We want a robot that carries food from the kitchen to the tables, because our restaurants can't find enough runners. We're a small robot assembler selling through dealers, about 2,000 a year. Dealers put their own label on it, so leave room for one of 80 x 30 mm at the front. Their technicians look after it with hand tools. We have no welders, and at this volume we won't buy press dies for metal parts.

It needs three trays, 10 kg on each. Each takes a 340 mm round serving tray with 170 mm free above it, and sits between 450 and 1,050 mm off the floor, so seated guests can reach. Trays come off for washing without tools, and a spilled drink mustn't stop the robot. Staff pick the table on the robot itself, and guests must see at once which tray is theirs. It runs at 1.2 m/s in aisles 700 mm wide and keeps 50 mm clear on both sides, even when it turns on the spot. Keep it under 1.45 m tall so staff see over it, and under 70 kg so two people can lift it into a van.

Floors are indoor, with ramps up to 5 degrees and bevelled door sills up to 10 mm. From full speed with full trays it should stop within 0.7 m on a dry level floor, and anyone nearby must be able to stop it by hand. It works eight hours on a charge, then finds its own charger overnight; a plug should work too. For IEC 62368-1 it must stand a 10 degree tilt with food on board and, empty, a push at the top of 13 % of its weight.

The designer's answer:

**What the restaurant asks of the machine**

The payload is 3 x 10 = 30 kg. My mass budget is 52 kg, but the piece estimates add up to nearly 60 kg, so I work loads with 60 kg empty and 90 kg full. On 5 degrees, with 2 % rolling resistance, the drives must pull 90 x 9.81 x (0.087 + 0.02) = 94 N. The aisle allows a turning circle of 700 - 2 x 50 = 600 mm.

**Decisions**

1. **Trays between two side pillars.** A single column behind the trays would leave each one cantilevered: three 100 N loads about 250 mm ahead of it put 75 N m into its foot all day. It also blocks one side. Two pillars hold each tray at both ends and leave front and rear open. The pillars lean back 4.2 degrees.

2. **Tray size and spacing.** A tray is 402 x 434 mm, with a floor of 382 x 414 mm inside the bead. Floors lie at 516, 720 and 924 mm. The 204 mm step leaves 190 mm under the brackets of the next tray. The top tray overhangs the base: its rear corners sweep a radius of 287 mm, which sets the turning circle at 574 mm.

3. **Drive wheels in the middle of a round base.** With driven wheels 150 mm behind the middle, the front of a 505 mm base would sweep a 805 mm circle. On the centre line the base turns within itself. Four 50 mm castors hold it level. The rear pair stands as far back as it can swing, about 2 mm inside the shell, because the robot tips most easily backward.

4. **Hub motors.** Each wheel needs 94 x 0.0825 / 2 = 3.9 N m; a bought 6.5 inch hub motor gives 5 N m rated. At 1.2 m/s it turns at 139 rpm of its 180. A gearmotor 100 mm long inboard of each wheel carrier would leave only 58 mm between them, where the battery needs 156 mm. The motor's two 6003 bearings carry about 175 N when climbing, far below their rating.

5. **Sprung trailing arms.** With the front castors on a 10 mm sill, the body at the wheels rises 10 x 201 / 334 = 6 mm. Rigidly mounted wheels would lift off and spin; these drop 9.6 mm. Each arm pivots 90 mm ahead of the axle and 55 mm above the floor, so 55 / 90 = 61 % of the pull presses the tyre down. Climbing then needs a friction of 47 / (145 + 29) = 0.27. An arm pivoted behind the axle would need 47 / (145 - 29) = 0.41.

   The spring is squeezed from 167 to 117 mm at 1.6 N/mm, which is 80 N. Through the arm that is 80 x 136 / 90 = 121 N, and the drive's own weight brings it to about 145 N per tyre. Both tyres take 290 of some 590 N empty, so the castors stay down. A spring-steel strap joins the arms against roll. A fixed roller 3 mm off the floor meets sills first.

6. **Three plates on posts.** Bottom plate, cross brace and deck are laser-cut steel 4.76 mm thick, joined by turned aluminium posts with M6 screws, without welding. Their weight sits low. The rims of bottom plate and deck back the plastic shells.

7. **Tower of slotted profile.** Four 20 x 40 mm aluminium uprights are screwed to two blocks on the deck, and a bent aluminium bridge joins them at the top. Steel nut bars in the slots carry the threads, so their hole spacing sets the tray heights without measuring. Each tray bracket takes half of payload, tray and steel frame, about 62 N, at 33 mm from the upright: 2,050 N mm on a net section of 94 x 3.04 mm, or 14 MPa.

8. **Eyes for the floor and for table tops.** A lidar looks out of a slot 209 to 251 mm high. It can't see table tops, so a depth camera in the front scoop looks forward and 52 degrees upward. A sonar fills the front oval, a ceiling camera looks through the lid, and an infrared receiver guides the robot backward onto its dock.

9. **Talking to people.** A 7 inch touch panel takes the table number. A lamp on each side of every tray shows the guest which is theirs, and two speakers announce it. One stop button is on the back of the head and one beside the panel, because from the front one would have to reach round the head for the first. Either opens two relays in series and disables the motor driver, while the computers stay on.

10. **Battery and driver on one drawer.** A 25.9 V, 28 Ah pack of 56 cells holds 725 Wh, or 12 hours at a mean 60 W. One of 20 Ah would do for that, but with wheel brakes drawing 20 W more it would last only 518 / 80 = 6.5 hours. At 4 A the pack refills in about seven hours, from dock contacts or a socket. The drawer slides 390 mm out to the rear.

**Making 2,000 a year**

- Shells, pillar covers, liners and head: ABS, injection moulded. The volume pays for moulds, and these give the screw pockets, laps and bosses that formed sheet would need as added pieces. The head is hollow, so it is split into front, rear and lid.
- Trays: PC-ABS, moulded. Lamp lenses and fascia: PC. Wheel guards: PP.
- Plates, brackets, tray frames and drawer: laser-cut, bent where needed, and tapped in jigs. No press dies.
- Wheel carriers: milled 6061, with motor and bush seats reamed in one set-up so that they stay parallel.
- Blocks, nut bars, uprights and drawer rails: sawn and, where needed, drilled in jigs.
- Guide rods: C45, turned. Pivot beam: C45, sawn, with turned ends.
- Well mat, bump rings and battery pad: die-cut. Springs: coiled. Circuit boards: FR4, reflow-soldered.
- Bought: hub motors, castors, sensors, battery, driver, computer, panel, speakers, switches and fasteners.

**Leads and spills**

The head's supply, data and stop leads run up the front of the uprights, and a short lead inside the head joins the two stop buttons. Lamp and speaker leads run inside the pillars. The deck covers the electronics in the base: three leads pass one sealed gland, the well is bedded in sealant, and its mat covers the screws. Each motor lead has a loop for the arm's travel. The rear shell's leads end in one plug.

**Order of assembly**

1. Pin the blocks to the bottom plate; add castor plates, the complete axle, guide rods and springs.
2. Add rails, wheel guards and posts, then lower the brace with its power board.
3. Fit lidar, depth camera and front skirt.
4. Screw each pillar frame together lying flat, stand both on the deck, and fit this with belt, sonar and computer.
5. Fit waist, well, tray brackets and head bridge; then liners, covers, tray frames and head.
6. Lay on the trays, slide in the drawer, and close the rear shell.

**Service**

Six screws free the rear shell. Behind it are fuses, power board, computer and drawer. With the drawer out, a hub motor comes off its carrier and drops through the bottom plate.

**Check against the brief**

- 10 kg per tray: met, as the steel yields at 235 MPa, by the brackets at 14 MPa (under 28 with all the load on one) and by the steel frame at 98 x 356 / 4 / (64 x 4.76² / 6) = 36 MPa, with all the load in the middle, or 82 MPa if only its two inner rungs, 28 mm together, carry it; the moulded tray is to be tested.
- Serving tray of 340 mm: met, 382 mm at the narrowest.
- 170 mm free above each tray: met, 190 mm at worst, which leaves 20 mm for the serving tray itself.
- Tray heights: met, 516 to 924 mm, within 450 to 1,050 mm.
- Washing: met; only each tray's own four pegs and two magnets hold it on its frame, and it lifts off.
- Table choice: met by the panel. Tray marking: the lamps sit 29 mm above each tray's floor; whether guests see them past full dishes is to be tested.
- 50 mm clear in the aisle: met, 63 mm while turning. A contact strip of 13 mm would leave nothing for steering, so it must be thinner by as much as the robot strays from the middle, which is to be tested.
- Height: met, 1,290 of 1,450 mm. Mass: 52 kg budgeted, nearly 60 kg by pieces, both under 70; to be weighed. The changes below add to it: bottom plate and deck, 69 mm wider, bring 2 x 0.058 m² x 37 kg/m² = 4.3 kg, which leaves about 6 kg for brakes, shells, sensors, strip, stop buttons, splash protection and any more cells. Even at 70 kg, so 100 kg full, climbing takes 3.9 x 100 / 90 = 4.3 N m per wheel.
- 1.2 m/s and 5 degrees: met, at 139 of 180 rpm and at most 4.3 of 5 N m.
- 10 mm sills: to be tested. Grip is lower in reverse, which is meant only for docking.
- Stopping in 0.7 m: to be tested. Braking unloads the tyres; at a friction of 0.6 they hold about 127 N, so 90 x 1.2² / (2 x 127) = 0.51 m, or 0.57 m at 100 kg. That leaves 0.13 m, or 0.1 s, for the delay before it brakes.
- Stop by hand: met on the level for people standing at front or rear; missed for seated guests, and on a ramp. The buttons are 1,195 and 1,225 mm up, but the brief puts seated guests' reach at 1,050 mm, so lower ones must be added. There is no holding brake: stopped on a ramp it creeps, and switched off it rolls freely. It needs spring-applied wheel brakes that hold at least 100 x 9.81 x 0.087 x 0.0825 / 2 = 3.5 N m each; keeping them open takes from the 12 hours. The hub motor's axle stands still, so how a brake grips the rotor is still to be worked out.
- Eight hours: 12 at 60 W, to be tested. Two wheel brakes of that size commonly draw about 20 W while open, so driving all day it then lasts 725 / 80 = 9 hours. Over eight hours that leaves 725 / 8 - 80 = 10.6 W for the added sensors. But a pack worn to 80 % lasts only 580 / 80 = 7.3 hours, a miss: it needs brakes that stay open on less power, or more cells. Docking: to be tested. Plug: met, a 7 A socket for 4 A.
- Spills: to be tested. The wheel motors are only IP41, proof against drips but not against splashes from a puddle; they need a splash-proof version or better shielding.
- 10 degree tilt: missed on its own drives; chocked, to be tested. Chocked at the castors, I estimate that it lifts its front castors at 10.8 degrees at worst. Held only by its own drives it misses the target, at about 8.7; the wider base below must cure this too, which is still to be worked out.
- 13 % push: missed. That is 77 N, and I estimate it goes over at 65 to 70 N, 11 to 12 %. Stronger springs would let it rock back sooner. A wider base would help, but takes from the 97 mm left on each side when driving straight. It must still grow to 574 mm, which the top tray sweeps anyway, with castors and drive wheels 34 mm further out: 11 % + 34 / 1,290 = 13.6 %, to be proved by a push test. That adds weight and leaves 63 mm.
- Label: met, a field of 92 x 38 mm for 80 x 30 mm.
- Hand tools, no welding, no press dies: met.

There is no bumper and no sensor for stairs, so the stored map must keep the robot away from them. A map can fail: the robot needs sensors front and rear that see an edge beyond its stopping distance, and a contact strip round the skirt, thinner than 13 mm for the aisle's sake, that cuts the drives. The lidar looks level and the depth camera upward, so where the edge sensors look out is still to be worked out; so are the strip's leads through the shells, and how the dock's contacts reach past it.

The model that follows doesn't have the wheel brakes, the wider base, the edge sensors, the contact strip, the lower stop buttons or the wheel motors' splash protection yet, and I won't release it until all six are in.

design.py (build123d, millimetres) builds the pieces and their assembly, and ends with product, the parts list, where each made piece names the folder of its shop programs. Its other words: bodies: what moves as one, the first standing still; joins: how the copies of a body hold; joints: a tree, each at 0 in the pose drawn; stops: copies that meet at the end of a range; rolls: how it runs on the floor; springs: their two ends; cables: drawn only; order: each copy with the way it comes from, and how far; show: about six seconds of the product at work; along: threaded on before the wire is fixed; carries: the load of its use; yearly: how many are made in a year; spec: the ratings, loads, sizes and flows of such a product; drives: what moves each axis; tools: tool points with their payload. Part 1 of 4:

FILE: design.py
"""Three-tray restaurant delivery robot. The front is -y; the origin lies on the floor between the drive wheels."""

import functools
import math

from build123d import *


# ---------------------------------------------------------------- mouldings in general
WALL = 3
THIN_WALL = 2.5
DRAFT = 0.7
SEAM = 0.6  # shadow gap between two shells
CLEAR = {2.9: 3.2, 3: 3.4, 3.5: 4.0, 4: 4.5, 4.2: 4.8, 5: 5.5, 6: 6.6}  # clearance holes
PITCH = {3: 0.5, 4: 0.7, 5: 0.8, 6: 1.0}
PILOT = {2.9: 2.3, 3.5: 2.8, 4.2: 3.4}  # cored holes for thread-forming screws
SHELL_HOLE, LINER_HOLE = 5.2, 4  # M4 and M3 screws in a shell have play for shrinkage and heat
POCKET_BORE, POCKET_WALL = 10, 2
LAP, LAP_PLAY = 6, 0.15  # at a lapped seam the inner half of one wall runs on behind the other
SIDES = (1, -1)  # the robot's left, then its right

# ---------------------------------------------------------------- base shells
BASE_R = 252.5
SKIRT_Z, SLOT_Z, BELT_Z, WAIST_Z = 32, 209, 251, 301
SLOT_WALL = ((42, -116), (270, -6))  # back wall of the lidar slot, one half
SLOT_LEDGE = 27  # the slot's floor runs on behind that wall
LIDAR_Y, LIDAR_NOTCH, LIDAR_DOOR_H = -166, 76, 30
SCOOP_Z, SCOOP_SLOPE = 180, 38
SCOOP_LENS_AT, SCOOP_LENS_X, SCOOP_LENS_D = 15, (-29, 3, 26), 9
DIMPLE_Z, DIMPLE_D, DIMPLE_DEPTH = 157, 6, 2
OVAL_Z, OVAL_L, OVAL_H, OVAL_STEP, OVAL_FLARE = 275, 51, 26, 38, 40  # the openings flare for the mould's slides
SERVICE_X, SERVICE_Z, SERVICE_L, SERVICE_H, SERVICE_T, SERVICE_PITCH = 192, 230, 86, 38, 2, 74
INSERT_D, INSERT_L = 4, 3  # heat-set M3 inserts behind the service covers
SKIRT_SCREWS = [(s * x, y) for s in SIDES for x, y in ((88, -77), (160, -42.5))]  # their pockets pass between the screw heads on the brace
SKIRT_TAB, SKIRT_TAB_W = (238, -18), 18  # a tab under the bottom plate holds each lower corner
BELT_SCREWS = [(s * x, y) for s in SIDES for x, y in ((92, -190), (214, -84))]
BAY_Z, BAY_L, BAY_H, BAY_Y, BAY_WALL = 222, 90, 44, 239, 2  # recess for switch and socket, thin enough for the switch's catches
SWITCH_X, SOCKET_X = 18, -20
DOCK_Z, DOCK_L, DOCK_H, DOCK_Y = 112, 104, 60, 243  # recess for the dock contacts
CONTACT_L, CONTACT_W, CONTACT_STEP, CONTACT_PITCH = 88, 14, 30, 68
TERMINAL_X, TERMINAL_WINDOW = 14, (42, 9)  # a lead's ring is screwed to the contact through the wall, metal on metal
RECEIVER_Z, RECEIVER_BAY, RECEIVER_D, RECEIVER_L = 174, 22, 12, 16  # infrared eye that homes on the dock
RIBS, RIB_ROOT, RIB_TIP, RIB_H = ((48, 100), (150, 52), (251, 52)), 2, 1.1, 9  # ring ribs in the rear shell: z, and the y where each runs out
ROOF_Y = 212  # the top rib runs forward to here, and keeps drips off switch, socket and terminals

# ---------------------------------------------------------------- waist, well and pillars
PILLAR_Z, PILLAR_TOP, PILLAR_CORNER = 460, 1255, 32
WAIST_TOP_R = 247.5
SIDE_X, EDGE_X, LINER_X = 238, 218, 202  # a pillar's flat side, its white-to-black edge and its inner face
SIDE_FLAT = ((SIDE_X, PILLAR_Z), (249, 322), (BASE_R + 0.5, 304))  # the flat side runs out in the waist
EDGE_Y, FRONT_LEAN, REAR_LEAN = 117, 4.9, 3.6  # the edges at the seam, and how they lean back
LEAN = 4.2
COVER_ROWS = ((208, -4), (EDGE_X, 0), (228, 8), (235, 20), (SIDE_X, 33))  # x, and how far the outline has drawn in at the top
U_Z, U_TIGHT_R, U_WIDE_R, U_TURN = 332, 92, 450, 72  # the opening: its lowest point, two radii and where they meet
WELL_FLOOR, WELL_BEVEL, LINER_BEVEL, RIM_H = 361, 62, 45, 3
MAT_L, MAT_W, MAT_R, MAT_T, MAT_SINK = 330, 208, 70, 1.5, 0.8
WELL_PAD_Y, WELL_PAD_L, WELL_PAD_W = -214, 92, 38
WELL_BOND = 0.05  # the well's rim is bedded on the waist in sealant
SPRUE_D, SPRUE_SINK = 6, 1.9  # the sprue is drilled off into a pad under the mat
WELL_SCREWS = [(s * 50, y) for s in SIDES for y in (-146, 146)]  # sealed in by the mat
WAIST_TABS, WAIST_TAB_R, WAIST_TAB_TIP = (-109, -71, 71, 109), 233, -12
WAIST_LAP_L = 110  # tongue behind each pillar cover

# ---------------------------------------------------------------- trays, lamps and speakers
TRAY_Z, TRAY_STEP, TRAYS = 505, 204, 3  # underside of the lowest tray
TRAY_LEVELS = [TRAY_Z + k * TRAY_STEP for k in range(TRAYS)]
TRAY_W, TRAY_L, TRAY_CORNER, TRAY_BOW = 402, 434, 84, 1000
TRAY_H, TRAY_SKIRT, TRAY_FLOOR, TRAY_RIM, TRAY_EDGE = 16, 9, 11, 10, 1.6
TRAY_PEGS = [(s * 130, y) for s in SIDES for y in (-186, 186)]  # a tray lies on its frame, and lifts off for washing
MAGNETS, MAGNET_D, MAGNET_T = ((165, 0), (-165, 0)), 12, 3
FRAME_SHIFT = 6  # trays and uprights stand this far behind a pillar's middle
LINER_Z, HEAD_Z = TRAY_Z - 1, 1066
LAMP_ABOVE, LAMP_SHIFT, LAMP_L, LAMP_H = 40, 6, 102, 20
LAMP_BEZEL, LENS_SINK, LAMP_SLIT_L, LAMP_SLIT_UP = 2, 0.8, 22, 15
LAMP_SCREW_PITCH, LAMP_SCREW_UP, LINER_SCREW_X = 36, 18, 214.6
LENS_WALL, LENS_FLANGE, LENS_BACK = 1.5, 2.5, 5.5
SPEAKER_Z, SPEAKER_SHIFT = 998, 4
GRILLE_ROWS, GRILLE_PITCH, GRILLE_HOLE, GRILLE_PANEL = (3, 4, 5, 4, 5, 4, 5, 4, 3), (7.2, 4), (4, 2.2), 52
BAFFLE_BORE, BAFFLE_WALL = 39.6, 1.4  # a ring shuts the cone's front off from its back
COVER_SCREW_Z, COVER_SCREW_SPREAD, COVER_BOSS_X = 1024, 85, 219
LINER_SCREW_UP, LINER_SCREW_SPREAD = 10, 37  # behind the trays' rims
PORT_Y, PORT_Z, PORT_L, PORT_H = 116, 1243, 54, 5

# ---------------------------------------------------------------- head
HEAD_ROW_Z = 1200
HEAD_SPLIT_Y = 55  # the hollow head is moulded in two halves and a lid
# Outlines from front to back: y at HEAD_ROW_Z, lean, then the top, side and bottom corner as (x, z, radius).
HEAD_ROWS = (
    (-86, 12.5, (130, 1273, 30), (169, 1228, 10), (118, 1144, 55)),
    (-53, 5, (140, 1283, 60), (212, 1237, 14), (209, 1137, 16)),
    (-18, 4, (148, 1287, 70), (232, 1243, 14), (230, 1134, 10)),
    (HEAD_SPLIT_Y, 0, (150, 1289, 70), (236, 1245, 14), (234, 1132, 10)),
    (128, 4, (148, 1287, 70), (232, 1243, 14), (230, 1134, 10)),
    (162, 3.5, (140, 1281, 60), (212, 1237, 14), (209, 1138, 16)),
    (178, 0, (126, 1266, 40), (176, 1228, 14), (168, 1150, 30)),
)
HEAD_ROW_WALLS = ((1, 0.5), (0.6, 0.9), (0, 1), (0, 1), (0, 1), (-0.6, 0.85), (-1, 0.4))  # share of the wall along y and across
ARCH_TOP, ARCH_R = 1137, 33
FASCIA_T = 2.5
SCREEN_L, SCREEN_H, SCREEN_UP = 180, 110, 10  # the glass, and its middle above HEAD_ROW_Z
SCREEN_BODY_L, SCREEN_BODY_H, SCREEN_BODY_T = 165, 100, 14  # 7 inch display module
LID_PLAN = ((136, -62, 30), (178, -48, 8), (186, -20, 60), (188, HEAD_SPLIT_Y, 300), (186, 128, 30), (140, 156, 30))
CHEEK_SEAM = ((166, 1226), (178, 1259))  # x and z: a groove carries the lid's seam on to the fascia's corner
CHIN_HOLE, CHIN_HOLE_D = (114, 1147), 2.5
HEAD_TOP = 1290
BUTTON_Y, BUTTON_D = -14, 22
SKY_Y, SKY_D, SKY_T = 108, 52, 1.5  # window of the ceiling camera
STOP_Z = 1195
FRONT_STOP_AT = (142, 26)  # on the face, between the head screws and the fascia's edge
HEAD_SCREWS = [(s * 118, z) for s in SIDES for z in (1196, 1226)]
LID_SCREWS = [(s * 128, y) for s in SIDES for y in (-15, 120)]
BRIDGE_TOP, BRIDGE_FRONT, BRIDGE_REAR = 1248, -44, 150

# ---------------------------------------------------------------- running gear
WHEEL_D, WHEEL_W, WHEEL_X = 165, 45, 195
AXLE_Z = WHEEL_D / 2
MOTOR_PCD, MOTOR_PILOT, MOTOR_FLANGE = 36, 20, 7  # hub motor's flange, four M6
# Each drive wheel trails on a carrier, 90 behind a pivot that is 55 above the floor: 61 % of its pull presses the tyre down, and braking eases it.
PIVOT_Y, PIVOT_D, PIVOT_PLAY, END_PLAY = -90, 16, 0.04, 0.1
BEAM_W, BEAM_H, BEAM_BOLTS, BEAM_PINS = 20, 30, (-110, -50, 50, 110), (-80, 80)
CARRIER_T, CARRIER_EYE, CARRIER_HUB, CARRIER_TAIL, CARRIER_R, SEAT_Z = 28, 13, 21, 62, 9, 73
BUSH_D, BUSH_L, BUSH_FLANGE_D, BUSH_FLANGE = 18, 12, 24, 1
BUSH_CHAMFER = 1  # the seat of a wrapped flanged bush 16 x 18 clears the bend under its flange
DROOP, BUMP = 6, 5  # degrees to the rubber stops: the wheel drops 9.6 and rises 7.7
RING_T, RING_D, RING_BORE = 6, 21, 12.4
ROD_X, ROD_Y, ROD_D = 143, 46, 12  # the rod carries spring and stops
ROD_WAY_L, ROD_WAY_W = 18, 14  # the slot in the carrier's tail clears the rod while the stops are squeezed
SPRING_D, SPRING_WIRE, SPRING_COILS, SPRING_FREE = 30, 2.5, 12, 167  # 80 N as fitted, so 145 N under each tyre at rest
STRAP_Y, STRAP_W, STRAP_PITCH, STRAP_THREAD = -38, 30, 16, 10  # the strap gives 14 N for each mm between the two wheels' heights
GUARD_WALL, GUARD_GAP, GUARD_SCREW_Y = 2, 6, 102
WHEEL_SHIFT, FLANGE_WAY = 7.5, 54  # room to draw a motor off its pilot and lower it through the bottom plate
CASTOR_H, CASTOR_D, CASTOR_W, CASTOR_TRAIL = 70, 50, 20, 23
FRONT_CASTOR = (118, -156)
REAR_CASTOR = (90, 178)  # as far back as it can swing inside the shell
CASTOR_TOP, CASTOR_HOLES, CASTOR_BORE, CASTOR_SHEET, CASTOR_HUB, CASTOR_AXLE = 60, 48, 6.2, 2, 25, 6  # plate castor 60 x 60
ROLLER_Y, ROLLER_Z, ROLLER_D, ROLLER_HOLES = -216, 23, 40, 32
BLOCK_IN, BLOCK_W, BLOCK_L, BLOCK_HOLES, BLOCK_PINS = 66, 20, 60, 44, 18  # a block stands inboard of each castor
REAR_BLOCK_AHEAD = 12  # the rear blocks stand ahead of their castors, clear of the rear bracket

# ---------------------------------------------------------------- chassis
THIN_SHEET, SHEET, PLATE, THICK_PLATE = 0.91, 3.04, 4.76, 6.35  # stock gauges
FLOOR_Z, BRACE_Z, PLATE_R = 40, 190, 248.5  # the rims of bottom plate and deck back the shells
BRACE_TOP, DECK_Z = BRACE_Z + PLATE, WAIST_Z - PLATE
BRACE_W, BRACE_L = 410, 274
BRACE_WINDOW = (120, 56)  # air for the computer and the power board above
EAR_X, EAR_Y, EAR_W, EAR_H = 172, 150, 26, 33  # the brace's ears hold the rear shell's wings
POST_D, THREAD_DEPTH = 20, 14
SPIGOT_D, SPIGOT_L, PIN_OUT, LOCATING_PLAY = 9, 4, 5, 0.2  # spigots and spring pins stand in holes of the plates
LEAD_IN = 0.5  # chamfers
LOWER_POSTS = [(s * x, y) for s in SIDES for x, y in ((185, 122), (185, -122), (115, -68))]
UPPER_POSTS = [(s * x, y) for s in SIDES for x, y in ((45, -62), (158, 8), (130, 112))]
GROMMET_D, GROMMET_BORE = 30, 24
BRACE_GROMMET, BRIDGE_GROMMET = (96, -25), (50, 52)
GLAND, GLAND_D, GLAND_FLATS, GLAND_H, GLAND_THREAD, GLAND_NUT = (-125, 62), 20, 24, 26, 11, 6  # M20 x 1.5; it shuts the deck round the tower's three leads
DRAWER_W, DRAWER_FRONT, DRAWER_REAR, DRAWER_NOSE, DRAWER_PLAY = 176, -228, 218, 8, 0.5
DRAWER_FLANGE_W, DRAWER_FLANGE_Z, DRAWER_SCREW_X, DRAWER_STOPS = 56, 54, 16, ((40, -168), (-40, -168))
RAIL_Y, RAIL_L, RAIL_FLOOR, RAIL_WALL, RAIL_LIP, RAIL_LEDGE, RAIL_FOOT, RAIL_HOLES = 12, 404, 5, 3, 5, 9, 15, (195, 336)
RAIL_Z = CASTOR_H + THICK_PLATE
DRAWER_Z = RAIL_Z + RAIL_FLOOR
DRAWER_TOP = DRAWER_Z + SHEET
BATTERY_W, BATTERY_L, BATTERY_H, BATTERY_OUTLET, BATTERY_Y = 180, 156, 86, 60, -70
BATTERY_STUD_H, BATTERY_STUDS, PAD_T = 90, (190, 112), 6  # long standoffs hold the cover, which squeezes the pad by a third
PAD_SIZE, PAD_R = (120, 130), 5
COVER_Z = DRAWER_TOP + BATTERY_STUD_H
DRIVER_SIZE, DRIVER_HOLES, DRIVER_Y = (130, 97, 31), (140, 60), 125
COMPUTER_SIZE, COMPUTER_HOLES, COMPUTER_Y = (150, 110, 40), (162, 70), 5
BOX_FLANGE, SOCKET_PROUD = 3, 3
LIDAR_D, LIDAR_BASE_H, LIDAR_ROTOR_H = 70, 13, 35
LIDAR_SCREWS = ((20, -8), (-20, -8), (0, 24))
DEPTH_CAMERA, DEPTH_CAMERA_SINK, DEPTH_CAMERA_HOLES = (76, 16, 20), 4.5, 45
SENSOR_BRACKET_W, SENSOR_BRACKET_SCREWS = 72, ((22, -120), (-22, -120))
SONAR_Y, SONAR_L, SONAR_SCREWS = -233, 22, ((35, -230), (-35, -230))
REAR_BRACKET_Y, REAR_BRACKET_W, REAR_BRACKET_H, REAR_BRACKET_FOOT = 230, 100, 40.5, 28
REAR_BRACKET_SCREWS, REAR_SCREW_X, REAR_SCREW_UP = ((30, 210), (-30, 210)), 42, 24
CLIP_W, CLIP_T, CLIP_REACH = 10, 1.2, 10  # cable clips: from the lead to the screw
MOTOR_CLIP, CAMERA_CLIP, SONAR_CLIP = (111, 36), (BRACE_GROMMET[0], -120), (20, -140)
TRUNK_CLIPS = {"head": (110, -30), "stop": (-135, -30), "data": (-110, -30)}
TIE_W, TIE_T, TIE_LEVELS = 3.6, 1.2, (620, 860, 1100)

# ---------------------------------------------------------------- tower frame
UPRIGHT_X, UPRIGHT_W, UPRIGHT_L, UPRIGHT_SPREAD, UPRIGHT_LENGTH = 211, 20, 40, 47, 936  # 20 x 40 profile, slot 6
SLOT_OPEN, SLOT_LIP, SLOT_W, SLOT_DEEP, UPRIGHT_BORE = 6.2, 1.5, 11, 6.1, 4.2
NUT_BAR_W, NUT_BAR_T, NUT_BAR_FOOT = 8, 3, 1
SLOT_Y = UPRIGHT_SPREAD + UPRIGHT_W / 2 / math.cos(math.radians(LEAN))  # the outer slots, which take the nut bars
FOOT_W, FOOT_L, FOOT_H, FOOT_BOLTS, FOOT_PINS = 30, 134, 60, 70, 40
FOOT_LEVELS = (WAIST_Z + 12, WAIST_Z + FOOT_H - 12)
ADAPTER_L, ADAPTER_TIP_X, ADAPTER_H, ADAPTER_NOTCH, ADAPTER_HOLES = 134, 160, 24, 40, (356, 90)
FRAME_W, FRAME_RAIL, FRAME_RUNG, FRAME_HOLE = 376, 34, 14, 7.5
BRIDGE_W, BRIDGE_FLANGE, BRIDGE_LEVELS = 280, 64, (1196, 1226)
SCREEN_BRACKET_L, SCREEN_BRACKET_W, SCREEN_HOLES, SCREEN_BRACKET_FREE = 172, 40, 120, 5
SPRING_BEND = 4  # bend radius of hard strip, in thicknesses
SKY_CAMERA_HOLES = 36

# ---------------------------------------------------------------- circuit boards
BOARD_T, BOARD_R, BOARD_HOLE, STANDOFF_H = 1.6, 2, 3.2, 8
POWER_BOARD, POWER_HOLES, POWER_AT = (200, 110), (190, 90), (0, 85)
POWER_PLUGS = {"battery": (-44, 46), "drive": (54, 46), "rear shell": (-74, 45), "enable": (70, 48), "stop": (83, 48), "data": (90, -4), "computer": (-82, -41), "head": (14, -41)}
MAIN_FUSE, FUSE_PEG = (-40, 30), 2.4
XT60_PITCH, SHELL_PLUG_PITCH, SHELL_PLUG_ROWS = 7.2, 4.2, 5.5
HEAD_BOARD, HEAD_HOLES, HEAD_AT = (90, 64), (80, 54), (-72, 52)
HEAD_PLUGS = {"supply": (-26, 26), "panel": (-22, -26), "button": (24, -26), "left lamps": (38, 10), "right lamps": (38, -10)}
LAMP_BOARD, LAMP_BOARD_UP, LAMP_PLUG = (50, 36), 5.5, (0, 18)

# ---------------------------------------------------------------- loudspeaker, switches, socket, terminal and fasteners, from their data sheets
SPEAKER_FLANGE = 0.8
SPEAKER_FRAME_W = 40  # frame's width, both ways
SPEAKER_FRAME_DEEP = 18  # depth behind the flange
SPEAKER_FRAME_CUT = 37  # cut-out
SPEAKER_FRAME_PITCH = 33  # between the screw holes, both ways
SPEAKER_FRAME_HOLE = 3.2  # screw hole
SPEAKER_FRAME_TRAY = 8  # basket depth
SPEAKER_FRAME_MAG = 30  # magnet diameter
SPEAKER_FRAME_MAG_T = 6  # magnet thickness
SPEAKER_FRAME_MAG_ID = 14  # magnet's hole
SPEAKER_FRAME_PLATE = 2  # thickness of each steel plate at the magnet
EMERGENCY_STOP_D = 16  # threaded body in the hole
EMERGENCY_STOP_COLLAR = 20  # collar diameter
EMERGENCY_STOP_COLLAR_H = 5  # collar height
EMERGENCY_STOP_HEAD = 30  # mushroom head diameter
EMERGENCY_STOP_HEAD_H = 14  # head height
EMERGENCY_STOP_RISE = 27  # head's top above the panel, without a key
EMERGENCY_STOP_TRAVEL = 4  # travel to the latch
EMERGENCY_STOP_KEY_D = 0  # lock barrel in the head, 0 for twist release
EMERGENCY_STOP_PANEL = 2  # panel thickness that it is drawn for
EMERGENCY_STOP_MAX_PANEL = 3.5  # thickest panel
EMERGENCY_STOP_NUT = 20  # fixing ring diameter
EMERGENCY_STOP_NUT_H = 4  # fixing ring height
EMERGENCY_STOP_DEEP = 28  # depth behind the panel's front, without solder tabs
EMERGENCY_STOP_BLOCK_W = 8.8  # width of one contact block
EMERGENCY_STOP_BLOCK_L = 17.8  # length of the contact blocks
EMERGENCY_STOP_BLOCKS = 2  # contact blocks side by side
EMERGENCY_STOP_SCREW = 0  # head of a terminal screw, turned from behind (0: solder tabs)
EMERGENCY_STOP_TERM_W = 2.8  # solder tab's width (0: screw terminals)
EMERGENCY_STOP_TERM_T = 0.5  # solder tab's thickness
EMERGENCY_STOP_TERM_L = 6  # solder tab's length
ROCKER_SWITCH_L = 21  # rim length, in front of the panel
ROCKER_SWITCH_W = 15  # rim width
ROCKER_SWITCH_RIM = 2  # rim thickness
ROCKER_SWITCH_CUT_L = 19.2  # cut-out length
ROCKER_SWITCH_CUT_W = 13  # cut-out width
ROCKER_SWITCH_PANEL_MIN = 0.8  # thinnest panel
ROCKER_SWITCH_PANEL_MAX = 2.5  # thickest panel
ROCKER_SWITCH_DEPTH = 12.5  # body depth behind the panel's front, without the tabs
ROCKER_SWITCH_TILT = 10  # tilt of the rocker to either side
ROCKER_SWITCH_TAB_W = 4.8  # width of the push-on tabs
ROCKER_SWITCH_TAB_L = 7.5  # length of the tabs
ROCKER_SWITCH_TABS = [[0, 0], [7, 0]]  # tabs' places, x and y
CIRCULAR_GX_RING = 2  # pins on the circle
CIRCULAR_GX_MID = 0  # pins in the middle, 0 or 1
CIRCULAR_GX_PC = 7.6  # pins' circle
CIRCULAR_GX_PIND = 2  # pin diameter
CIRCULAR_GX_THREAD = 16  # thread, pitch 1 mm
CIRCULAR_GX_FRONT = 11.5  # from the panel's back to the front end
CIRCULAR_GX_FLANGE = 19  # flange diameter
CIRCULAR_GX_FT = 2.5  # flange thickness
CIRCULAR_GX_REAR = 16  # diameter behind the flange
CIRCULAR_GX_BACK = 7.5  # from the panel's back to the insert's end
CIRCULAR_GX_CUP = 4.5  # length of the solder cups
CIRCULAR_GX_L = 23.5  # length overall
CIRCULAR_GX_INSIDE = 13.2  # bore for the plug
CIRCULAR_GX_NUT = 18  # nut across flats
CIRCULAR_GX_NUTT = 2  # nut thickness
RING_TERMINAL_HOLE = 3.2  # hole in the ring
RING_TERMINAL_B = 5.7  # ring's outer diameter
RING_TERMINAL_T = 0.75  # ring thickness
RING_TERMINAL_F = 5  # from the stud's axis to the sleeve
RING_TERMINAL_H = 10  # sleeve length
RING_TERMINAL_BARREL = 3.3  # barrel's outer diameter; its bore is BARREL - 2 T
RING_TERMINAL_BARRELL = 4.8  # barrel length
RING_TERMINAL_SLEEVE = 4.3  # sleeve diameter before crimping
SPRING_PIN_D, SPRING_PIN_L, SPRING_PIN_WALL, SPRING_PIN_CHAMFER, SPRING_PIN_SLOT = 5, 40, 1, 1, 0.6  # ISO 8752
CIRCLIP_T, CIRCLIP_GROOVE, CIRCLIP_SLOT, CIRCLIP_B, CIRCLIP_LUG, CIRCLIP_GAP = 1, 15.2, 1.1, 2.2, 3.7, 3.3  # DIN 471 16 x 1
FLANGE_BOLT_L, FLANGE_BOLT_S, FLANGE_BOLT_K, FLANGE_BOLT_DC = 16, 10, 6.6, 14.2  # DIN 6921 M6
WASHER_D, WASHER_BORE, WASHER_T = 7, 3.2, 0.5  # ISO 7089 M3

ON_BASE = (Align.CENTER, Align.CENTER, Align.MIN)
HANGING = (Align.CENTER, Align.CENTER, Align.MAX)


# ================================================================ shared geometry
def tan(degrees):
    return math.tan(math.radians(degrees))


def polar(radius, degrees):
    return radius * math.cos(math.radians(degrees)), radius * math.sin(math.radians(degrees))


def frame_y(z):
    """Middle between a pillar's two uprights at height z."""
    return FRAME_SHIFT + (z - PILLAR_Z) * tan(LEAN)


def tray_y(level):
    return frame_y(level + TRAY_H)


def edge_y(z):
    """Front and rear edge of a pillar at height z."""
    return -EDGE_Y + (z - PILLAR_Z) * tan(FRONT_LEAN), EDGE_Y + (z - PILLAR_Z) * tan(REAR_LEAN)


def facing(origin, way, across=None):
    """A plane at origin whose normal is way."""
    return Plane(origin, x_dir=across or ((0, 1, 0) if abs(way[0]) > 0.9 else (1, 0, 0)), z_dir=way)


def outline(corners, plane=Plane.XY, inset=0):
    """A face through corners (u, v, radius), counter-clockwise, drawn in by inset."""
    spots, turns = [Vector(u, v) for u, v, _ in corners], []
    for k, (_, _, radius) in enumerate(corners):
        back, ahead = ((spots[j % len(spots)] - spots[k]).normalized() for j in (k - 1, k + 1))
        half, middle = math.acos(back.dot(ahead)) / 2, (back + ahead).normalized()
        step = math.copysign(1, ahead.cross(back).Z) * inset
        corner, radius = spots[k] + middle * (step / math.sin(half)), radius and radius - step
        reach, dip = radius / math.tan(half), radius / math.sin(half) - radius
        turns.append((corner + back * reach, corner + middle * dip, corner + ahead * reach))
    edges = []
    for turn, following in zip(turns, turns[1:] + turns[:1]):
        if (turn[0] - turn[2]).length > 1e-6:
            edges.append(Edge.make_three_point_arc(*turn))
        edges.append(Edge.make_line(turn[2], following[0]))
    return plane * Face(Wire(edges))


def oblong(length, width, radius, plane=Plane.XY, inset=0):
    return outline([(u * length / 2, v * width / 2, radius) for u, v in ((1, -1), (1, 1), (-1, 1), (-1, -1))], plane, inset)


def lofted(faces, ruled=False):
    return Solid.make_loft([face.outer_wire() for face in faces], ruled)


def prism(face, way):
    return Solid.extrude(face, Vector(way))


def slab(x=(-400, 400), y=(-400, 400), z=(-50, 1400)):
    return Solid.make_box(x[1] - x[0], y[1] - y[0], z[1] - z[0], Plane((x[0], y[0], z[0])))


def peg(plane, diameter, length, draft=DRAFT):
    """A drafted round that starts on the plane and grows along its normal."""
    if not draft:
        return Solid.make_cylinder(diameter / 2, length, plane)
    return Solid.make_cone(diameter / 2, diameter / 2 + length * tan(draft), length, plane)


def pad(plane, length, width, radius, height, draft):
    """A drafted oblong that starts on the plane and grows along its normal."""
    return lofted([oblong(length, width, radius, plane), oblong(length, width, radius, plane.offset(height), -height * tan(draft))], True)


def pocket(seat, length, skin=0, bore=POCKET_BORE):
    """A screw pocket that stands on its seat: the outside with skin 0, the bore with skin 1."""
    return peg(seat.offset(skin * THIN_WALL), bore + 2 * POCKET_WALL * (1 - skin), length)


def screw_hole(seat, diameter=SHELL_HOLE):
    return peg(seat.offset(-0.5), diameter, THIN_WALL + 1)


def boss(seat, screw, length):
    """A cored boss for a thread-forming screw, from its tip on the seat."""
    return peg(seat, 2.1 * screw, length, 0.6) - peg(seat, PILOT[screw], length, -0.55)


def drilling(mouth, diameter, depth):
    """What a 118 degree drill takes out along the plane's normal, to depth at its tip."""
    return turned([(diameter / 2, -1), (diameter / 2, depth - diameter / 2 / tan(59)), (0.01, depth)]).moved(mouth.location)


def tapping(mouth, size, depth):
    """A blind thread at its major diameter, with the tap drill's hole beyond it."""
    return peg(mouth, size, depth, 0) + drilling(mouth, size - PITCH[size], depth + 4 * PITCH[size])


def holes(diameter, spots):
    """A sketch of round holes."""
    with BuildSketch() as pattern:
        with Locations(list(spots)):
            Circle(diameter / 2)
    return pattern.sketch


def corners_of(across, along, centre=(0, 0)):
    return [(centre[0] + s * across / 2, centre[1] + t * along / 2) for s in SIDES for t in SIDES]


def folded(points, thickness, plane, bend=1):
    """The section of a bent sheet. Its face runs through points, with the metal on the left; the inner radius is bend thicknesses."""
    spots, near, far, inner = [Vector(p) for p in points], [], [], bend * thickness
    for k, spot in enumerate(spots):
        ways = [(b - a).normalized() for a, b in zip(spots[max(k - 1, 0) : k + 1], spots[max(k, 1) : k + 2])]
        other = spot + sum((Vector(-way.Y, way.X) for way in (ways[0], ways[-1])), Vector()) * (thickness / (1 + ways[0].dot(ways[-1])))
        left = ways[0].cross(ways[-1]).Z > 0
        radii = (0, 0) if len(ways) == 1 else (inner + thickness, inner) if left else (inner, inner + thickness)
        near.append((spot.X, spot.Y, radii[0]))
        far.append((other.X, other.Y, radii[1]))
    return outline(near + far[::-1], plane)


def turned(points):
    """A solid of revolution about z through (radius, z)."""
    with BuildPart() as body:
        with BuildSketch(Plane.XZ):
            Polygon((0, points[0][1]), *points, (0, points[-1][1]), align=None)
        revolve(axis=Axis.Z)
    return body.part.solid()


# ================================================================ base shells
def skirt_r(z):
    return BASE_R - (z - SKIRT_Z) * tan(DRAFT)


def belt_r(z):
    return BASE_R - (WAIST_Z - z) * tan(DRAFT)


def scoop_plane():
    """The scoop's floor, with its origin on the line of the depth camera's lenses."""
    run, rise = polar(SCOOP_LENS_AT, SCOOP_SLOPE)
    return facing((0, run - BASE_R, SCOOP_Z + rise), (0, -rise, run))


def before_slot_wall(z, behind):
    """The plan of all that lies ahead of the slot's back wall, moved back by behind."""
    line = [(x, y, 0) for x, y in SLOT_WALL[::-1]] + [(-x, y, 0) for x, y in SLOT_WALL]
    reach = SLOT_WALL[-1][0]
    return outline([*line, (-reach, -reach, 0), (reach, -reach, 0)], Plane.XY.offset(z), -behind)


def skirt_body(inset, low):
    floor = scoop_plane().offset(-inset)
    dish = [oblong(length, width, radius, floor.offset(up), -0.6 * inset) for up, length, width, radius in ((0, 92, 44, 18), (6, 122, 56, 24), (24, 160, 72, 32))]
    return turned([(skirt_r(low) - inset, low), (skirt_r(SLOT_Z - inset) - inset, SLOT_Z - inset)]).rotate(Axis.Z, 90) - lofted(dish)


def skirt_plan(grow=0):
    """What the skirt keeps of its drum: the floor up to the ledge, and the wall up to the side seams."""
    with BuildSketch() as plan:
        add(before_slot_wall(0, SLOT_LEDGE + grow))
        with Locations((0, grow - SEAM / 2)):
            Rectangle(3 * BASE_R, BASE_R, align=(Align.CENTER, Align.MIN), mode=Mode.SUBTRACT)
        with Locations((0, LIDAR_Y / 2)):
            SlotCenterToCenter(-LIDAR_Y, LIDAR_NOTCH - 2 * grow, rotation=90, mode=Mode.SUBTRACT)
    return plan.sketch.face()


def rebate(radius, low, top):
    """The room for the rear shell's tongue at the left seam, in a wall whose skin has radius(z)."""
    rows = [(radius(z) - WALL / 2, z) for z in (low, top)]
    return lofted([outline([(x - WALL, -LAP - SEAM, 0), (x - 0.1, -LAP - SEAM, 0), (x, 0, 0), (x - WALL, 0, 0)], Plane.XY.offset(z)) for x, z in rows], True)


def tongue(radius, low, top):
    """The tongue that lies in that rebate; it tapers to lead itself in."""
    rows = [(radius(z) - WALL + 0.05, radius(z) - WALL / 2 - LAP_PLAY, z) for z in (low, top)]
    return lofted([outline([(inner + 0.1, -LAP, 0), (outer - 0.25, -LAP, 0), (outer, 1, 0), (inner, 1, 0)], Plane.XY.offset(z)) for inner, outer, z in rows], True)


def both_sides(*solids):
    return [copy for solid in solids for copy in (solid, solid.mirror(Plane.YZ))]


def skirt_tab():
    (x, y), reach = SKIRT_TAB, BASE_R - SKIRT_TAB[0]
    return pad(Plane((x + reach - SKIRT_TAB_W / 2, y, SKIRT_Z)), 2 * reach, SKIRT_TAB_W, 4, FLOOR_Z - PLATE - SKIRT_Z, 3) & skirt_body(1, SKIRT_Z - 1)


SKIRT_SEATS = [Plane((x, y, BRACE_TOP)) for x, y in SKIRT_SCREWS]
SKIRT_TABS = [(s * SKIRT_TAB[0], SKIRT_TAB[1]) for s in SIDES]
SKIRT_POCKET = SLOT_Z - BRACE_TOP - 1
DIMPLE = facing((0, -skirt_r(DIMPLE_Z), DIMPLE_Z), (0, 1, 0))


def make_front_skirt(drilled=True):
    with BuildPart() as skirt:
        add(skirt_body(0, SKIRT_Z))
        add(skirt_body(WALL, SKIRT_Z - 1), mode=Mode.SUBTRACT)
        extrude(skirt_plan(), WAIST_Z, dir=(0, 0, 1), mode=Mode.INTERSECT)
        add(both_sides(rebate(skirt_r, SKIRT_Z - 1, SLOT_Z - WALL - 1)), mode=Mode.SUBTRACT)
        add([pocket(seat, SKIRT_POCKET) for seat in SKIRT_SEATS] + both_sides(skirt_tab()))
        add([pocket(seat, SKIRT_POCKET, 1) + screw_hole(seat) for seat in SKIRT_SEATS], mode=Mode.SUBTRACT)
        if drilled:
            with BuildSketch(scoop_plane()):
                with Locations([(x, 0) for x in SCOOP_LENS_X]):
                    Circle(SCOOP_LENS_D / 2)
            extrude(amount=WALL + 0.5, both=True, mode=Mode.SUBTRACT)
            add(drilling(DIMPLE, DIMPLE_D, DIMPLE_DEPTH), mode=Mode.SUBTRACT)
            extrude(holes(SHELL_HOLE, SKIRT_TABS), FLOOR_Z, mode=Mode.SUBTRACT)
    return skirt.part


def belt_body(inset, top, low=SLOT_Z + 0.3):
    """The belt's full drum, with the lidar slot cut from under it."""
    ceiling = BELT_Z + inset
    slot = lofted([before_slot_wall(low - 1, inset + (ceiling - low + 1) * tan(DRAFT)), before_slot_wall(ceiling, inset)], True)
    return turned([(belt_r(low) - inset, low), (belt_r(top) - inset, top)]).rotate(Axis.Z, 90) - slot


def oval_plane(step):
    """On the belt's skin, step ovals from the front; the normal points outward."""
    x, y = polar(1, step * OVAL_STEP - 90)
    return facing((x * belt_r(OVAL_Z), y * belt_r(OVAL_Z), OVAL_Z), (x, y, 0), (-y, x, 0))


def service_plane(side):
    """On the slot's back wall, between the service cover's screws; the normal points into the slot."""
    start, end = (Vector(side * x, y, BELT_Z) for x, y in SLOT_WALL)
    along = (end - start).normalized() * side
    ahead = along.cross(Vector(0, 0, 1))
    drop = BELT_Z - SERVICE_Z
    middle = start + (end - start) * ((side * SERVICE_X - start.X) / (end.X - start.X))
    return Plane(middle - Vector(0, 0, drop) - ahead * (drop * tan(DRAFT)), along, ahead - Vector(0, 0, tan(DRAFT)))


def service_notch(side, grow=0):
    """The opening behind a service cover; it runs out at the wall's lower edge."""
    half, plane = SERVICE_PITCH / 2 - 9, service_plane(side)
    return prism(outline([(half + 3, -SERVICE_H, 0), (half, 13, 3), (-half, 13, 3), (-half - 3, -SERVICE_H, 0)], plane.offset(2), -grow), plane.z_dir * (-3 * WALL))


def lidar_door(grow=0):
    """The opening in the slot's back wall behind the lidar."""
    half, top = LIDAR_NOTCH / 2 - 2, SLOT_Z + LIDAR_DOOR_H
    corners = [(half + 2, SLOT_Z - 5, 0), (half, top, 3), (-half, top, 3), (-half - 2, SLOT_Z - 5, 0)]
    return prism(outline(corners, Plane.XZ.offset(2 - SLOT_WALL[0][1]), -grow), (0, 3 * WALL, 0))


BELT_SEATS = [facing((x, y, DECK_Z), (0, 0, -1)) for x, y in BELT_SCREWS]
BELT_POCKET = DECK_Z - BELT_Z - 1


def make_sensor_belt(drilled=True):
    with BuildPart() as belt:
        add(belt_body(0, WAIST_Z - SEAM))
        add(belt_body(WALL, WAIST_Z, SLOT_Z - 1), mode=Mode.SUBTRACT)
        split(bisect_by=Plane.XZ.offset(SEAM / 2))
        add([pocket(seat, BELT_POCKET) for seat in BELT_SEATS])
        add([pocket(seat, BELT_POCKET, 1) + screw_hole(seat) for seat in BELT_SEATS], mode=Mode.SUBTRACT)
        add([pad(oval_plane(step).offset(-WALL - 1.6), OVAL_L, OVAL_H - 1.6, OVAL_H / 2 - 1.6, WALL + 2.5, OVAL_FLARE) for step in range(-2, 3)], mode=Mode.SUBTRACT)
        add([*[service_notch(side) for side in SIDES], lidar_door(), *both_sides(rebate(belt_r, SLOT_Z, WAIST_Z))], mode=Mode.SUBTRACT)
        if drilled:
            with BuildSketch(*[service_plane(side) for side in SIDES]):
                with GridLocations(SERVICE_PITCH, 0, 2, 1):
                    Circle(INSERT_D / 2)
            extrude(amount=WALL + 1, both=True, mode=Mode.SUBTRACT)
    return belt.part


def belt_skin(depth):
    """The belt's drum, depth under its skin, in the frame of an oval."""
    drum = turned([(belt_r(z) - depth, z) for z in (SLOT_Z, WAIST_Z + 40)])
    return drum.moved(oval_plane(0).location.inverse())


def oval_hollow(grow=0):
    return pad(Plane.XY.offset(-12), OVAL_L - 4 + 2 * grow, OVAL_H - 4 + 2 * grow, OVAL_H / 2 - 3 + grow, 14, -1.5)


def make_oval_blank():
    """Closes an unused sonar opening from inside; its flange is solvent-bonded to the belt."""
    with BuildPart() as blank:
        add(pad(Plane.XY.offset(-8), OVAL_L - 0.4, OVAL_H - 0.4, OVAL_H / 2 - 1.2, 10, -1.5) & belt_skin(0.4))
        add(pad(Plane.XY.offset(-9), OVAL_L + 7, OVAL_H + 7, OVAL_H / 2 + 2.5, 8, -1.5) & belt_skin(WALL + 0.05))
        add([belt_skin(WALL + 1.9), oval_hollow() & belt_skin(2.4)], mode=Mode.SUBTRACT)
    return blank.part


def make_service_cover():
    with BuildPart() as cover:
        add(pad(Plane.XY, SERVICE_L, SERVICE_H, 2, SERVICE_T, -3))
        with GridLocations(SERVICE_PITCH, 0, 2, 1):
            Hole(CLEAR[3] / 2)
    return cover.part


REAR_SEATS = [facing((s * REAR_SCREW_X, REAR_BRACKET_Y, z), (0, 1, 0)) for s in SIDES for z in (FLOOR_Z + REAR_SCREW_UP, DECK_Z - REAR_SCREW_UP)]
REAR_SEATS += [facing((s * EAR_X, EAR_Y, BRACE_Z + REAR_SCREW_UP), (0, 1, 0)) for s in SIDES]
CONTACT_LEVELS = [DOCK_Z + s * CONTACT_STEP / 2 for s in SIDES]


def rear_body(inset, past=0):
    """The rear drum, with the recesses for switch and socket, dock contacts and dock receiver."""
    rows = [(skirt_r(z), z) for z in (SKIRT_Z - past, SLOT_Z)] + [(belt_r(z), z) for z in (BELT_Z, WAIST_Z - SEAM + past)]
    recesses = ((BAY_Y - inset * BAY_WALL / WALL, BAY_Z, BAY_L, BAY_H), (DOCK_Y - inset, DOCK_Z, DOCK_L, DOCK_H), (DOCK_Y - inset, RECEIVER_Z, RECEIVER_BAY + 8, RECEIVER_BAY))
    bays = [pad(facing((0, y, z), (0, 1, 0)), length + 1.6 * inset, height + 1.6 * inset, 8 + inset, 20, 12) for y, z, length, height in recesses]
    return turned([(r - inset, z) for r, z in rows]).rotate(Axis.Z, -90).cut(*bays)


def rear_openings():
    """Cut-outs for the 21 x 15 rocker switch, the GX16 socket, the M12 receiver, and the contacts' screws and terminals."""
    bay, dock = BAY_Y - BAY_WALL - 0.5, DOCK_Y - WALL - 0.5
    return [
        pad(facing((SWITCH_X, bay, BAY_Z), (0, 1, 0)), ROCKER_SWITCH_CUT_L + 0.2, ROCKER_SWITCH_CUT_W, 0.3, WALL, DRAFT),
        peg(facing((SOCKET_X, bay, BAY_Z), (0, 1, 0)), CIRCULAR_GX_THREAD + 0.2, WALL),
        peg(facing((0, dock, RECEIVER_Z), (0, 1, 0)), RECEIVER_D + 0.2, WALL + 1),
        *[peg(facing((s * CONTACT_PITCH / 2, dock, z), (0, 1, 0)), CLEAR[3], WALL + 1) for s in SIDES for z in CONTACT_LEVELS],
        *[pad(facing((0, dock, z), (0, 1, 0)), *TERMINAL_WINDOW, 3, WALL + 1, 2) for z in CONTACT_LEVELS],
    ]


def rear_ribs():
    """Ring ribs that run out ahead of the wings' screws, and the roof on the top one."""
    ribs = []
    for z, start in RIBS:
        root = max(skirt_r(z), belt_r(z)) - WALL + 0.5
        section = [(root, z - RIB_ROOT / 2, 0), (root, z + RIB_ROOT / 2, 0), (root - RIB_H, z + RIB_TIP / 2, 0), (root - RIB_H, z - RIB_TIP / 2, 0)]
        ribs.append(Solid.revolve(outline(section, Plane.XZ), 180, Axis.Z) & slab(y=(start, BASE_R)))
    z = RIBS[-1][0]
    section = [(BASE_R, z - 1.4, 0), (BASE_R, z + 1.4, 0), (ROOF_Y, z + RIB_ROOT / 2, 0), (ROOF_Y, z - RIB_ROOT / 2, 0)]
    return [*ribs, prism(outline(section, Plane.YZ.offset(-BASE_R)), (2 * BASE_R, 0, 0)) & rear_body(1)]


def make_rear_shell():
    with BuildPart() as shell:
        add(rear_body(0))
        add(rear_body(WALL, 1), mode=Mode.SUBTRACT)
        split(bisect_by=Plane.XZ.offset(-SEAM / 2), keep=Keep.BOTTOM)
        add(rear_ribs() + both_sides(tongue(skirt_r, SKIRT_Z + 1, SLOT_Z - WALL - 2), tongue(belt_r, SLOT_Z + 2, WAIST_Z - 2)))
        add([pocket(seat, 40) & rear_body(1) for seat in REAR_SEATS])
        add([pocket(seat, 40, 1) + screw_hole(seat) for seat in REAR_SEATS], mode=Mode.SUBTRACT)
        add(rear_openings(), mode=Mode.SUBTRACT)
    return shell.part


# ================================================================ waist, well and pillars
U_TIGHT = (EDGE_X - U_WIDE_R + polar(U_WIDE_R - U_TIGHT_R, U_TURN - 90)[0], U_Z + U_TIGHT_R)  # centres of the opening's arcs
U_WIDE = (EDGE_X - U_WIDE_R, U_TIGHT[1] - polar(U_WIDE_R - U_TIGHT_R, U_TURN - 90)[1])


def u_point(turn, inset=0):
    """The opening's edge (x, z) where it has turned so many degrees up from level."""
    (x, z), radius = (U_TIGHT, U_TIGHT_R) if turn <= U_TURN else (U_WIDE, U_WIDE_R)
    across, up = polar(radius - inset, turn - 90)
    return x + across, z + up


def opening(inset=0):
    """The U-shaped passage from front to rear, which parts white from black."""
    with BuildPart() as passage:
        with BuildSketch(Plane.XZ):
            with BuildLine():
                Line((0, U_Z + inset), u_point(0, inset))
                ThreePointArc([u_point(turn, inset) for turn in (0, U_TURN / 2, U_TURN)])
                ThreePointArc([u_point(turn, inset) for turn in (U_TURN, 80, 90)])
                Polyline(u_point(90, inset), (EDGE_X - inset, 1400), (0, 1400))
                mirror(about=Plane.YZ)
            make_face()
        extrude(amount=400, both=True)
    return passage.part.solid()


def waist_r(z):
    return BASE_R + (WAIST_TOP_R - BASE_R) * (z - WAIST_Z) / (PILLAR_Z - WAIST_Z)

def waist_body(inset, past=0):
    (top_x, top_z), (knee_x, knee_z), (out_x, out_z) = SIDE_FLAT
    profile = [(2 * top_x - knee_x, 2 * top_z - knee_z, 0), (knee_x, knee_z, 120), (2 * out_x - knee_x, 2 * out_z - knee_z, 0), (300, top_z, 0)]
    flat = prism(outline(profile, Plane.XZ.offset(150), -inset), (0, 300, 0))
    drum = turned([(waist_r(z) - inset, z) for z in (WAIST_Z - past, PILLAR_Z - SEAM + past)]).rotate(Axis.Z, 90)
    return drum.cut(flat, flat.mirror(Plane.YZ))


def waist_tab(angle):
    """The plane of a tab that lies on the deck: its origin is the screw, x points outward."""
    return Plane((*polar(WAIST_TAB_R, angle), WAIST_Z), x_dir=(*polar(1, angle), 0), z_dir=(0, 0, 1))


def waist_tab_width(angle, height, grow=0):
    return pad(waist_tab(angle), 50, 20 + 2 * grow, 1, height, 3)


def waist_tongue(grow=0):
    """Stands on the waist's left side, behind the pillar cover's lower edge."""
    thick = WALL / 2 - LAP_PLAY - 0.15
    return pad(Plane((SIDE_X - WALL / 2 - LAP_PLAY - thick / 2 - grow, 0, PILLAR_Z - SEAM - 0.5)), thick + 4 * grow, WAIST_LAP_L + 16 * grow, 0, LAP + 4 * grow, -DRAFT)


def make_waist():
    with BuildPart() as waist:
        add(waist_body(0))
        add(waist_body(WALL, 1), mode=Mode.SUBTRACT)
        for angle in WAIST_TABS:  # a tab between two gussets
            side = facing(waist_tab(angle).origin, tuple(-waist_tab(angle).y_dir), waist_tab(angle).x_dir)
            wedge = prism(outline([(WAIST_TAB_TIP, 0, 0), (20, 0, 0), (20, 36, 0), (13.5, 36, 0), (11, 20, 0), (WAIST_TAB_TIP, THIN_WALL + 1, 0)], side.offset(-15)), side.z_dir * 30)
            room = lofted([oblong(length, width, 1.5, waist_tab(angle).offset(up)) for up, length, width in ((THIN_WALL, 29, 16.5), (40, 30.4, 20.5))], True)
            add(wedge.intersect(waist_tab_width(angle, 40)).solid().intersect(waist_body(1, 1)).solid() - room)
        add(both_sides(waist_tongue()))
        add([screw_hole(waist_tab(angle)) for angle in WAIST_TABS], mode=Mode.SUBTRACT)
        add(opening(), mode=Mode.SUBTRACT)
    return waist.part


def lining(plane, front, rear, rise, bevel, inset):
    """A section of the black lining: rims at front and rear, bevels, and a flat that stands rise off the opening's edge."""
    curves = []
    for rim, way in ((front, 1), (rear, -1)):
        foot = rim + way * 1.2 * inset
        lip = [Vector(foot - way * 0.8, -8), Vector(foot + way * 0.4, RIM_H - 0.55 * inset)]
        curves.append(lip + [Vector(rim + way * run, rise - inset) for run in (bevel / 2 + inset / 4, bevel)])
    ahead, behind = curves[0], curves[1][::-1]
    edges = [Edge.make_line(*ahead[:2]), Edge.make_bezier(*ahead[1:]), Edge.make_line(ahead[3], behind[0])]
    edges += [Edge.make_bezier(*behind[:3]), Edge.make_line(*behind[2:]), Edge.make_line(behind[3], ahead[0])]
    return plane * Face(Wire(edges))


def rim_y(x, z):
    """Front and rear of the white skin at a point of the opening's edge."""
    if z <= PILLAR_Z:
        half = math.sqrt(waist_r(z) ** 2 - x**2)
        return -half, half
    flare = math.sqrt(WAIST_TOP_R**2 - x**2) - EDGE_Y
    return edge_y(z)[0] - flare, edge_y(z)[1] + flare


@functools.cache
def well_body(inset, past=0):
    """The lining lofted round the bottom of the U, through sections at even steps that run on past its ends."""
    last = 90 - math.degrees(math.asin((U_WIDE[1] - LINER_Z + SHEET) / U_WIDE_R))
    flat, tight, wide = U_TIGHT[0], math.radians(U_TURN) * U_TIGHT_R, math.radians(last - U_TURN) * U_WIDE_R
    steps, sections = 13, []
    for k in range(-steps - 2, steps + 3):
        side, run = math.copysign(1, k), abs(k) * (flat + tight + wide) / steps
        bent = max(run - flat, 0)
        turn = math.degrees(min(bent, tight) / U_TIGHT_R + max(bent - tight, 0) / U_WIDE_R)
        x, z = u_point(turn) if bent else (run, U_Z)
        share = math.sin(math.pi / 2 * min(bent / (tight + wide), 1)) ** 2
        rise = (WELL_FLOOR - U_Z) * (1 - share) + (u_point(last)[0] - LINER_X) * share
        along, up = polar(1, turn)
        plane = Plane((side * x, 0, z), x_dir=(0, 1, 0), z_dir=(along, 0, side * up))
        sections.append(lining(plane, *rim_y(x, z), rise, WELL_BEVEL * (1 - share) + LINER_BEVEL * share, inset))
    return lofted(sections).split(Plane.XY.offset(LINER_Z - SHEET + past), Keep.BOTTOM)


WELL_SEATS = [Plane((x, y, WAIST_Z)) for x, y in WELL_SCREWS]
WELL_POCKET = WELL_FLOOR - WAIST_Z - 1.5
SPRUE_SEAT = facing((0, 0, WELL_FLOOR - MAT_SINK), (0, 0, -1))


def make_well(drilled=True):
    with BuildPart() as well:
        add(well_body(0))
        add(well_body(WALL, 1), mode=Mode.SUBTRACT)
        add(opening(WELL_BOND), mode=Mode.INTERSECT)
        add([pocket(seat, WELL_POCKET) for seat in WELL_SEATS])
        add([pocket(seat, WELL_POCKET, 1) + screw_hole(seat) for seat in WELL_SEATS], mode=Mode.SUBTRACT)
        add(pad(Plane.XY.offset(WELL_FLOOR - MAT_SINK), MAT_W + 1, MAT_L + 1, MAT_R + 0.5, 5, 5), mode=Mode.SUBTRACT)
        label = pad(Plane((0, WELL_PAD_Y, U_Z)), WELL_PAD_L, WELL_PAD_W, 5, 40, 2)  # shallow field in the front slope
        add(label - well_body(0).translate((0, 0, -MAT_SINK)), mode=Mode.SUBTRACT)
        add(pad(SPRUE_SEAT.offset(1), 3 * SPRUE_D, 3 * SPRUE_D, SPRUE_D, THIN_WALL, -20))
        if drilled:
            add(drilling(SPRUE_SEAT.offset(-WALL), 2 * SPRUE_D, WALL + SPRUE_SINK), mode=Mode.SUBTRACT)
    return well.part


def make_well_mat():
    with BuildPart() as mat:
        with BuildSketch():
            RectangleRounded(MAT_W, MAT_L, MAT_R)
        extrude(amount=MAT_T)
    return mat.part


def pillar_outline(x, foot_in, top_in, low):
    """A pillar's outline from the side, drawn in from its edges by foot_in at the seam and top_in at the top."""
    top, corners = PILLAR_TOP - 0.6 * top_in, []
    for end, z in ((1, low), (1, top), (0, top), (0, low)):
        drawn = foot_in + (top_in - foot_in) * (z - PILLAR_Z) / (top - PILLAR_Z)
        corners.append((edge_y(z)[end] + (-drawn if end else drawn), z, PILLAR_CORNER - top_in / 3 if z == top else 0))
    return outline(corners, Plane.YZ.offset(x))


@functools.cache
def cover_body(inset, past=0):
    """The pillow of a pillar cover; at the seam it has the waist's section."""
    sections = []
    for (x, top_in), steep in zip(COVER_ROWS, (0.8, 0.7, 0.5, 0.25, 0.1)):
        foot_in = EDGE_Y - math.sqrt(WAIST_TOP_R**2 - x**2)
        sections.append(pillar_outline(x - inset, foot_in + 0.25 * inset, top_in + steep * inset, PILLAR_Z - past))
    return lofted(sections)


COVER_SCREWS = [(frame_y(COVER_SCREW_Z) + s * COVER_SCREW_SPREAD, COVER_SCREW_Z) for s in SIDES] + [(tray_y(z), z + LINER_SCREW_UP) for z in TRAY_LEVELS]
COVER_SEATS = [facing((COVER_BOSS_X, y, z), (-1, 0, 0)) for y, z in COVER_SCREWS]


def port_holes():
    return [peg(facing((EDGE_X + 1, PORT_Y + s * (PORT_L - PORT_H) / 2, PORT_Z), (1, 0, 0)), PORT_H - 1.6, 25, 1) for s in SIDES]


def pillar_cover(port):
    with BuildPart() as cover:
        add(cover_body(0))
        add(cover_body(WALL, 1), mode=Mode.SUBTRACT)
        add([opening(), waist_tongue(LAP_PLAY)], mode=Mode.SUBTRACT)
        add([boss(facing(seat.origin, (1, 0, 0)), 3.5, 20) & cover_body(1) for seat in COVER_SEATS])
        if port:  # a shallow slot with a microphone hole at each end
            slot = pad(facing((EDGE_X, PORT_Y, PORT_Z), (1, 0, 0)), PORT_L, PORT_H, PORT_H / 2 - 0.2, 25, 1)
            add([slot - cover_body(1), *port_holes()], mode=Mode.SUBTRACT)
    return cover.part


def make_left_pillar_cover():
    return pillar_cover(port=True)


def make_right_pillar_cover():
    with BuildPart() as cover:
        mirror(pillar_cover(port=False), about=Plane.YZ)
    return cover.part


def liner_body(inset, past=0):
    """The lining drawn up a pillar, between its two leaning edges; its flats are true planes."""
    ends = (LINER_Z - SHEET + SEAM - past, HEAD_Z - SEAM + past)
    body = lofted([lining(Plane((EDGE_X, 0, z), x_dir=(0, 1, 0), z_dir=(0, 0, 1)), *edge_y(z), EDGE_X - LINER_X, LINER_BEVEL, inset) for z in ends], True)
    return Solid(Shell([Face(face.outer_wire()) if face.bounding_box().size.X < 0.01 else face for face in body.faces()]))


LAMPS = [(frame_y(z + LAMP_ABOVE), z + LAMP_ABOVE) for z in TRAY_LEVELS]
SPEAKER_Y = frame_y(SPEAKER_Z) + SPEAKER_SHIFT
LAMP_SCREWS = [(y + s * LAMP_SCREW_PITCH / 2, z + LAMP_SCREW_UP) for y, z in LAMPS for s in SIDES]
SPEAKER_SCREWS = [(SPEAKER_Y + s * SPEAKER_FRAME_PITCH / 2, SPEAKER_Z + t * SPEAKER_FRAME_PITCH / 2) for s in SIDES for t in SIDES]
LINER_SEATS = [facing((UPRIGHT_X - SHEET, tray_y(z) + s * LINER_SCREW_SPREAD, z + LINER_SCREW_UP), (-1, 0, 0)) for z in TRAY_LEVELS for s in SIDES]
LINER_POCKETS = [(seat, 8, CLEAR[3.5]) for seat in COVER_SEATS] + [(seat, 9, LINER_HOLE) for seat in LINER_SEATS]


def liner_openings():
    """Lamp windows with their bezels, the slit over the top one, slots for the tray adapters and the speaker's grille."""
    back, (across, up), (slit_y, slit_z) = LINER_X + THIN_WALL + 0.5, GRILLE_PITCH, LAMPS[-1]
    grille = [((k - (count - 1) / 2) * across, (row - len(GRILLE_ROWS) // 2) * up) for row, count in enumerate(GRILLE_ROWS) for k in range(count)]
    return [
        *[pad(facing((back, y + LAMP_SHIFT, z), (-1, 0, 0)), LAMP_L + 0.4, LAMP_H + 0.4, LAMP_H / 2 - 0.3, 4, 8) for y, z in LAMPS],
        *[pad(facing((LINER_X + LAMP_BEZEL * tan(35), y + LAMP_SHIFT, z), (-1, 0, 0)), LAMP_L + 0.4, LAMP_H + 0.4, LAMP_H / 2 - 0.3, 2, 55) for y, z in LAMPS],
        pad(facing((LINER_X + 0.5, slit_y + LAMP_SHIFT, slit_z + LAMP_SLIT_UP), (-1, 0, 0)), LAMP_SLIT_L, 1, 0.4, 1, 10),
        *[pad(facing((back, tray_y(z), z - SHEET / 2), (-1, 0, 0)), ADAPTER_L + 2, SHEET + 3, 0.5, 4, 3) for z in TRAY_LEVELS],
        *[pad(facing((back, SPEAKER_Y + u, SPEAKER_Z + v), (-1, 0, 0)), *GRILLE_HOLE, 1, 4, 2) for u, v in grille],
    ]


def speaker_baffle():
    """A ring from the liner's back up to the speaker's flange."""
    seat = facing((LINER_SCREW_X - SPEAKER_FLANGE, SPEAKER_Y, SPEAKER_Z), (-1, 0, 0))
    length = seat.origin.X - LINER_X - 2
    return peg(seat, BAFFLE_BORE + 2 * BAFFLE_WALL, length, 0.6) - peg(seat, BAFFLE_BORE, length, -0.6)


@functools.cache
def make_left_liner():
    with BuildPart() as liner:
        add(liner_body(0))
        add(liner_body(THIN_WALL, 1), mode=Mode.SUBTRACT)
        add(opening(SEAM / 2), mode=Mode.INTERSECT)
        add([pocket(seat, 20, 0, bore) & liner_body(1) for seat, bore, _ in LINER_POCKETS])
        add([pocket(seat, 20, 1, bore) + screw_hole(seat, hole) for seat, bore, hole in LINER_POCKETS], mode=Mode.SUBTRACT)
        for spots, tip in ((LAMP_SCREWS, LINER_SCREW_X - BOARD_T), (SPEAKER_SCREWS, LINER_SCREW_X - SPEAKER_FLANGE)):
            add([boss(facing((tip, y, z), (-1, 0, 0)), 2.9, tip - LINER_X - 2) for y, z in spots])
        add(speaker_baffle())
        add(pad(facing((LINER_X + 0.4, SPEAKER_Y, SPEAKER_Z), (-1, 0, 0)), GRILLE_PANEL, GRILLE_PANEL, 9, 1, 5), mode=Mode.SUBTRACT)
        add(liner_openings(), mode=Mode.SUBTRACT)
    return liner.part


def make_right_liner():
    with BuildPart() as liner:
        mirror(make_left_liner(), about=Plane.YZ)
    return liner.part
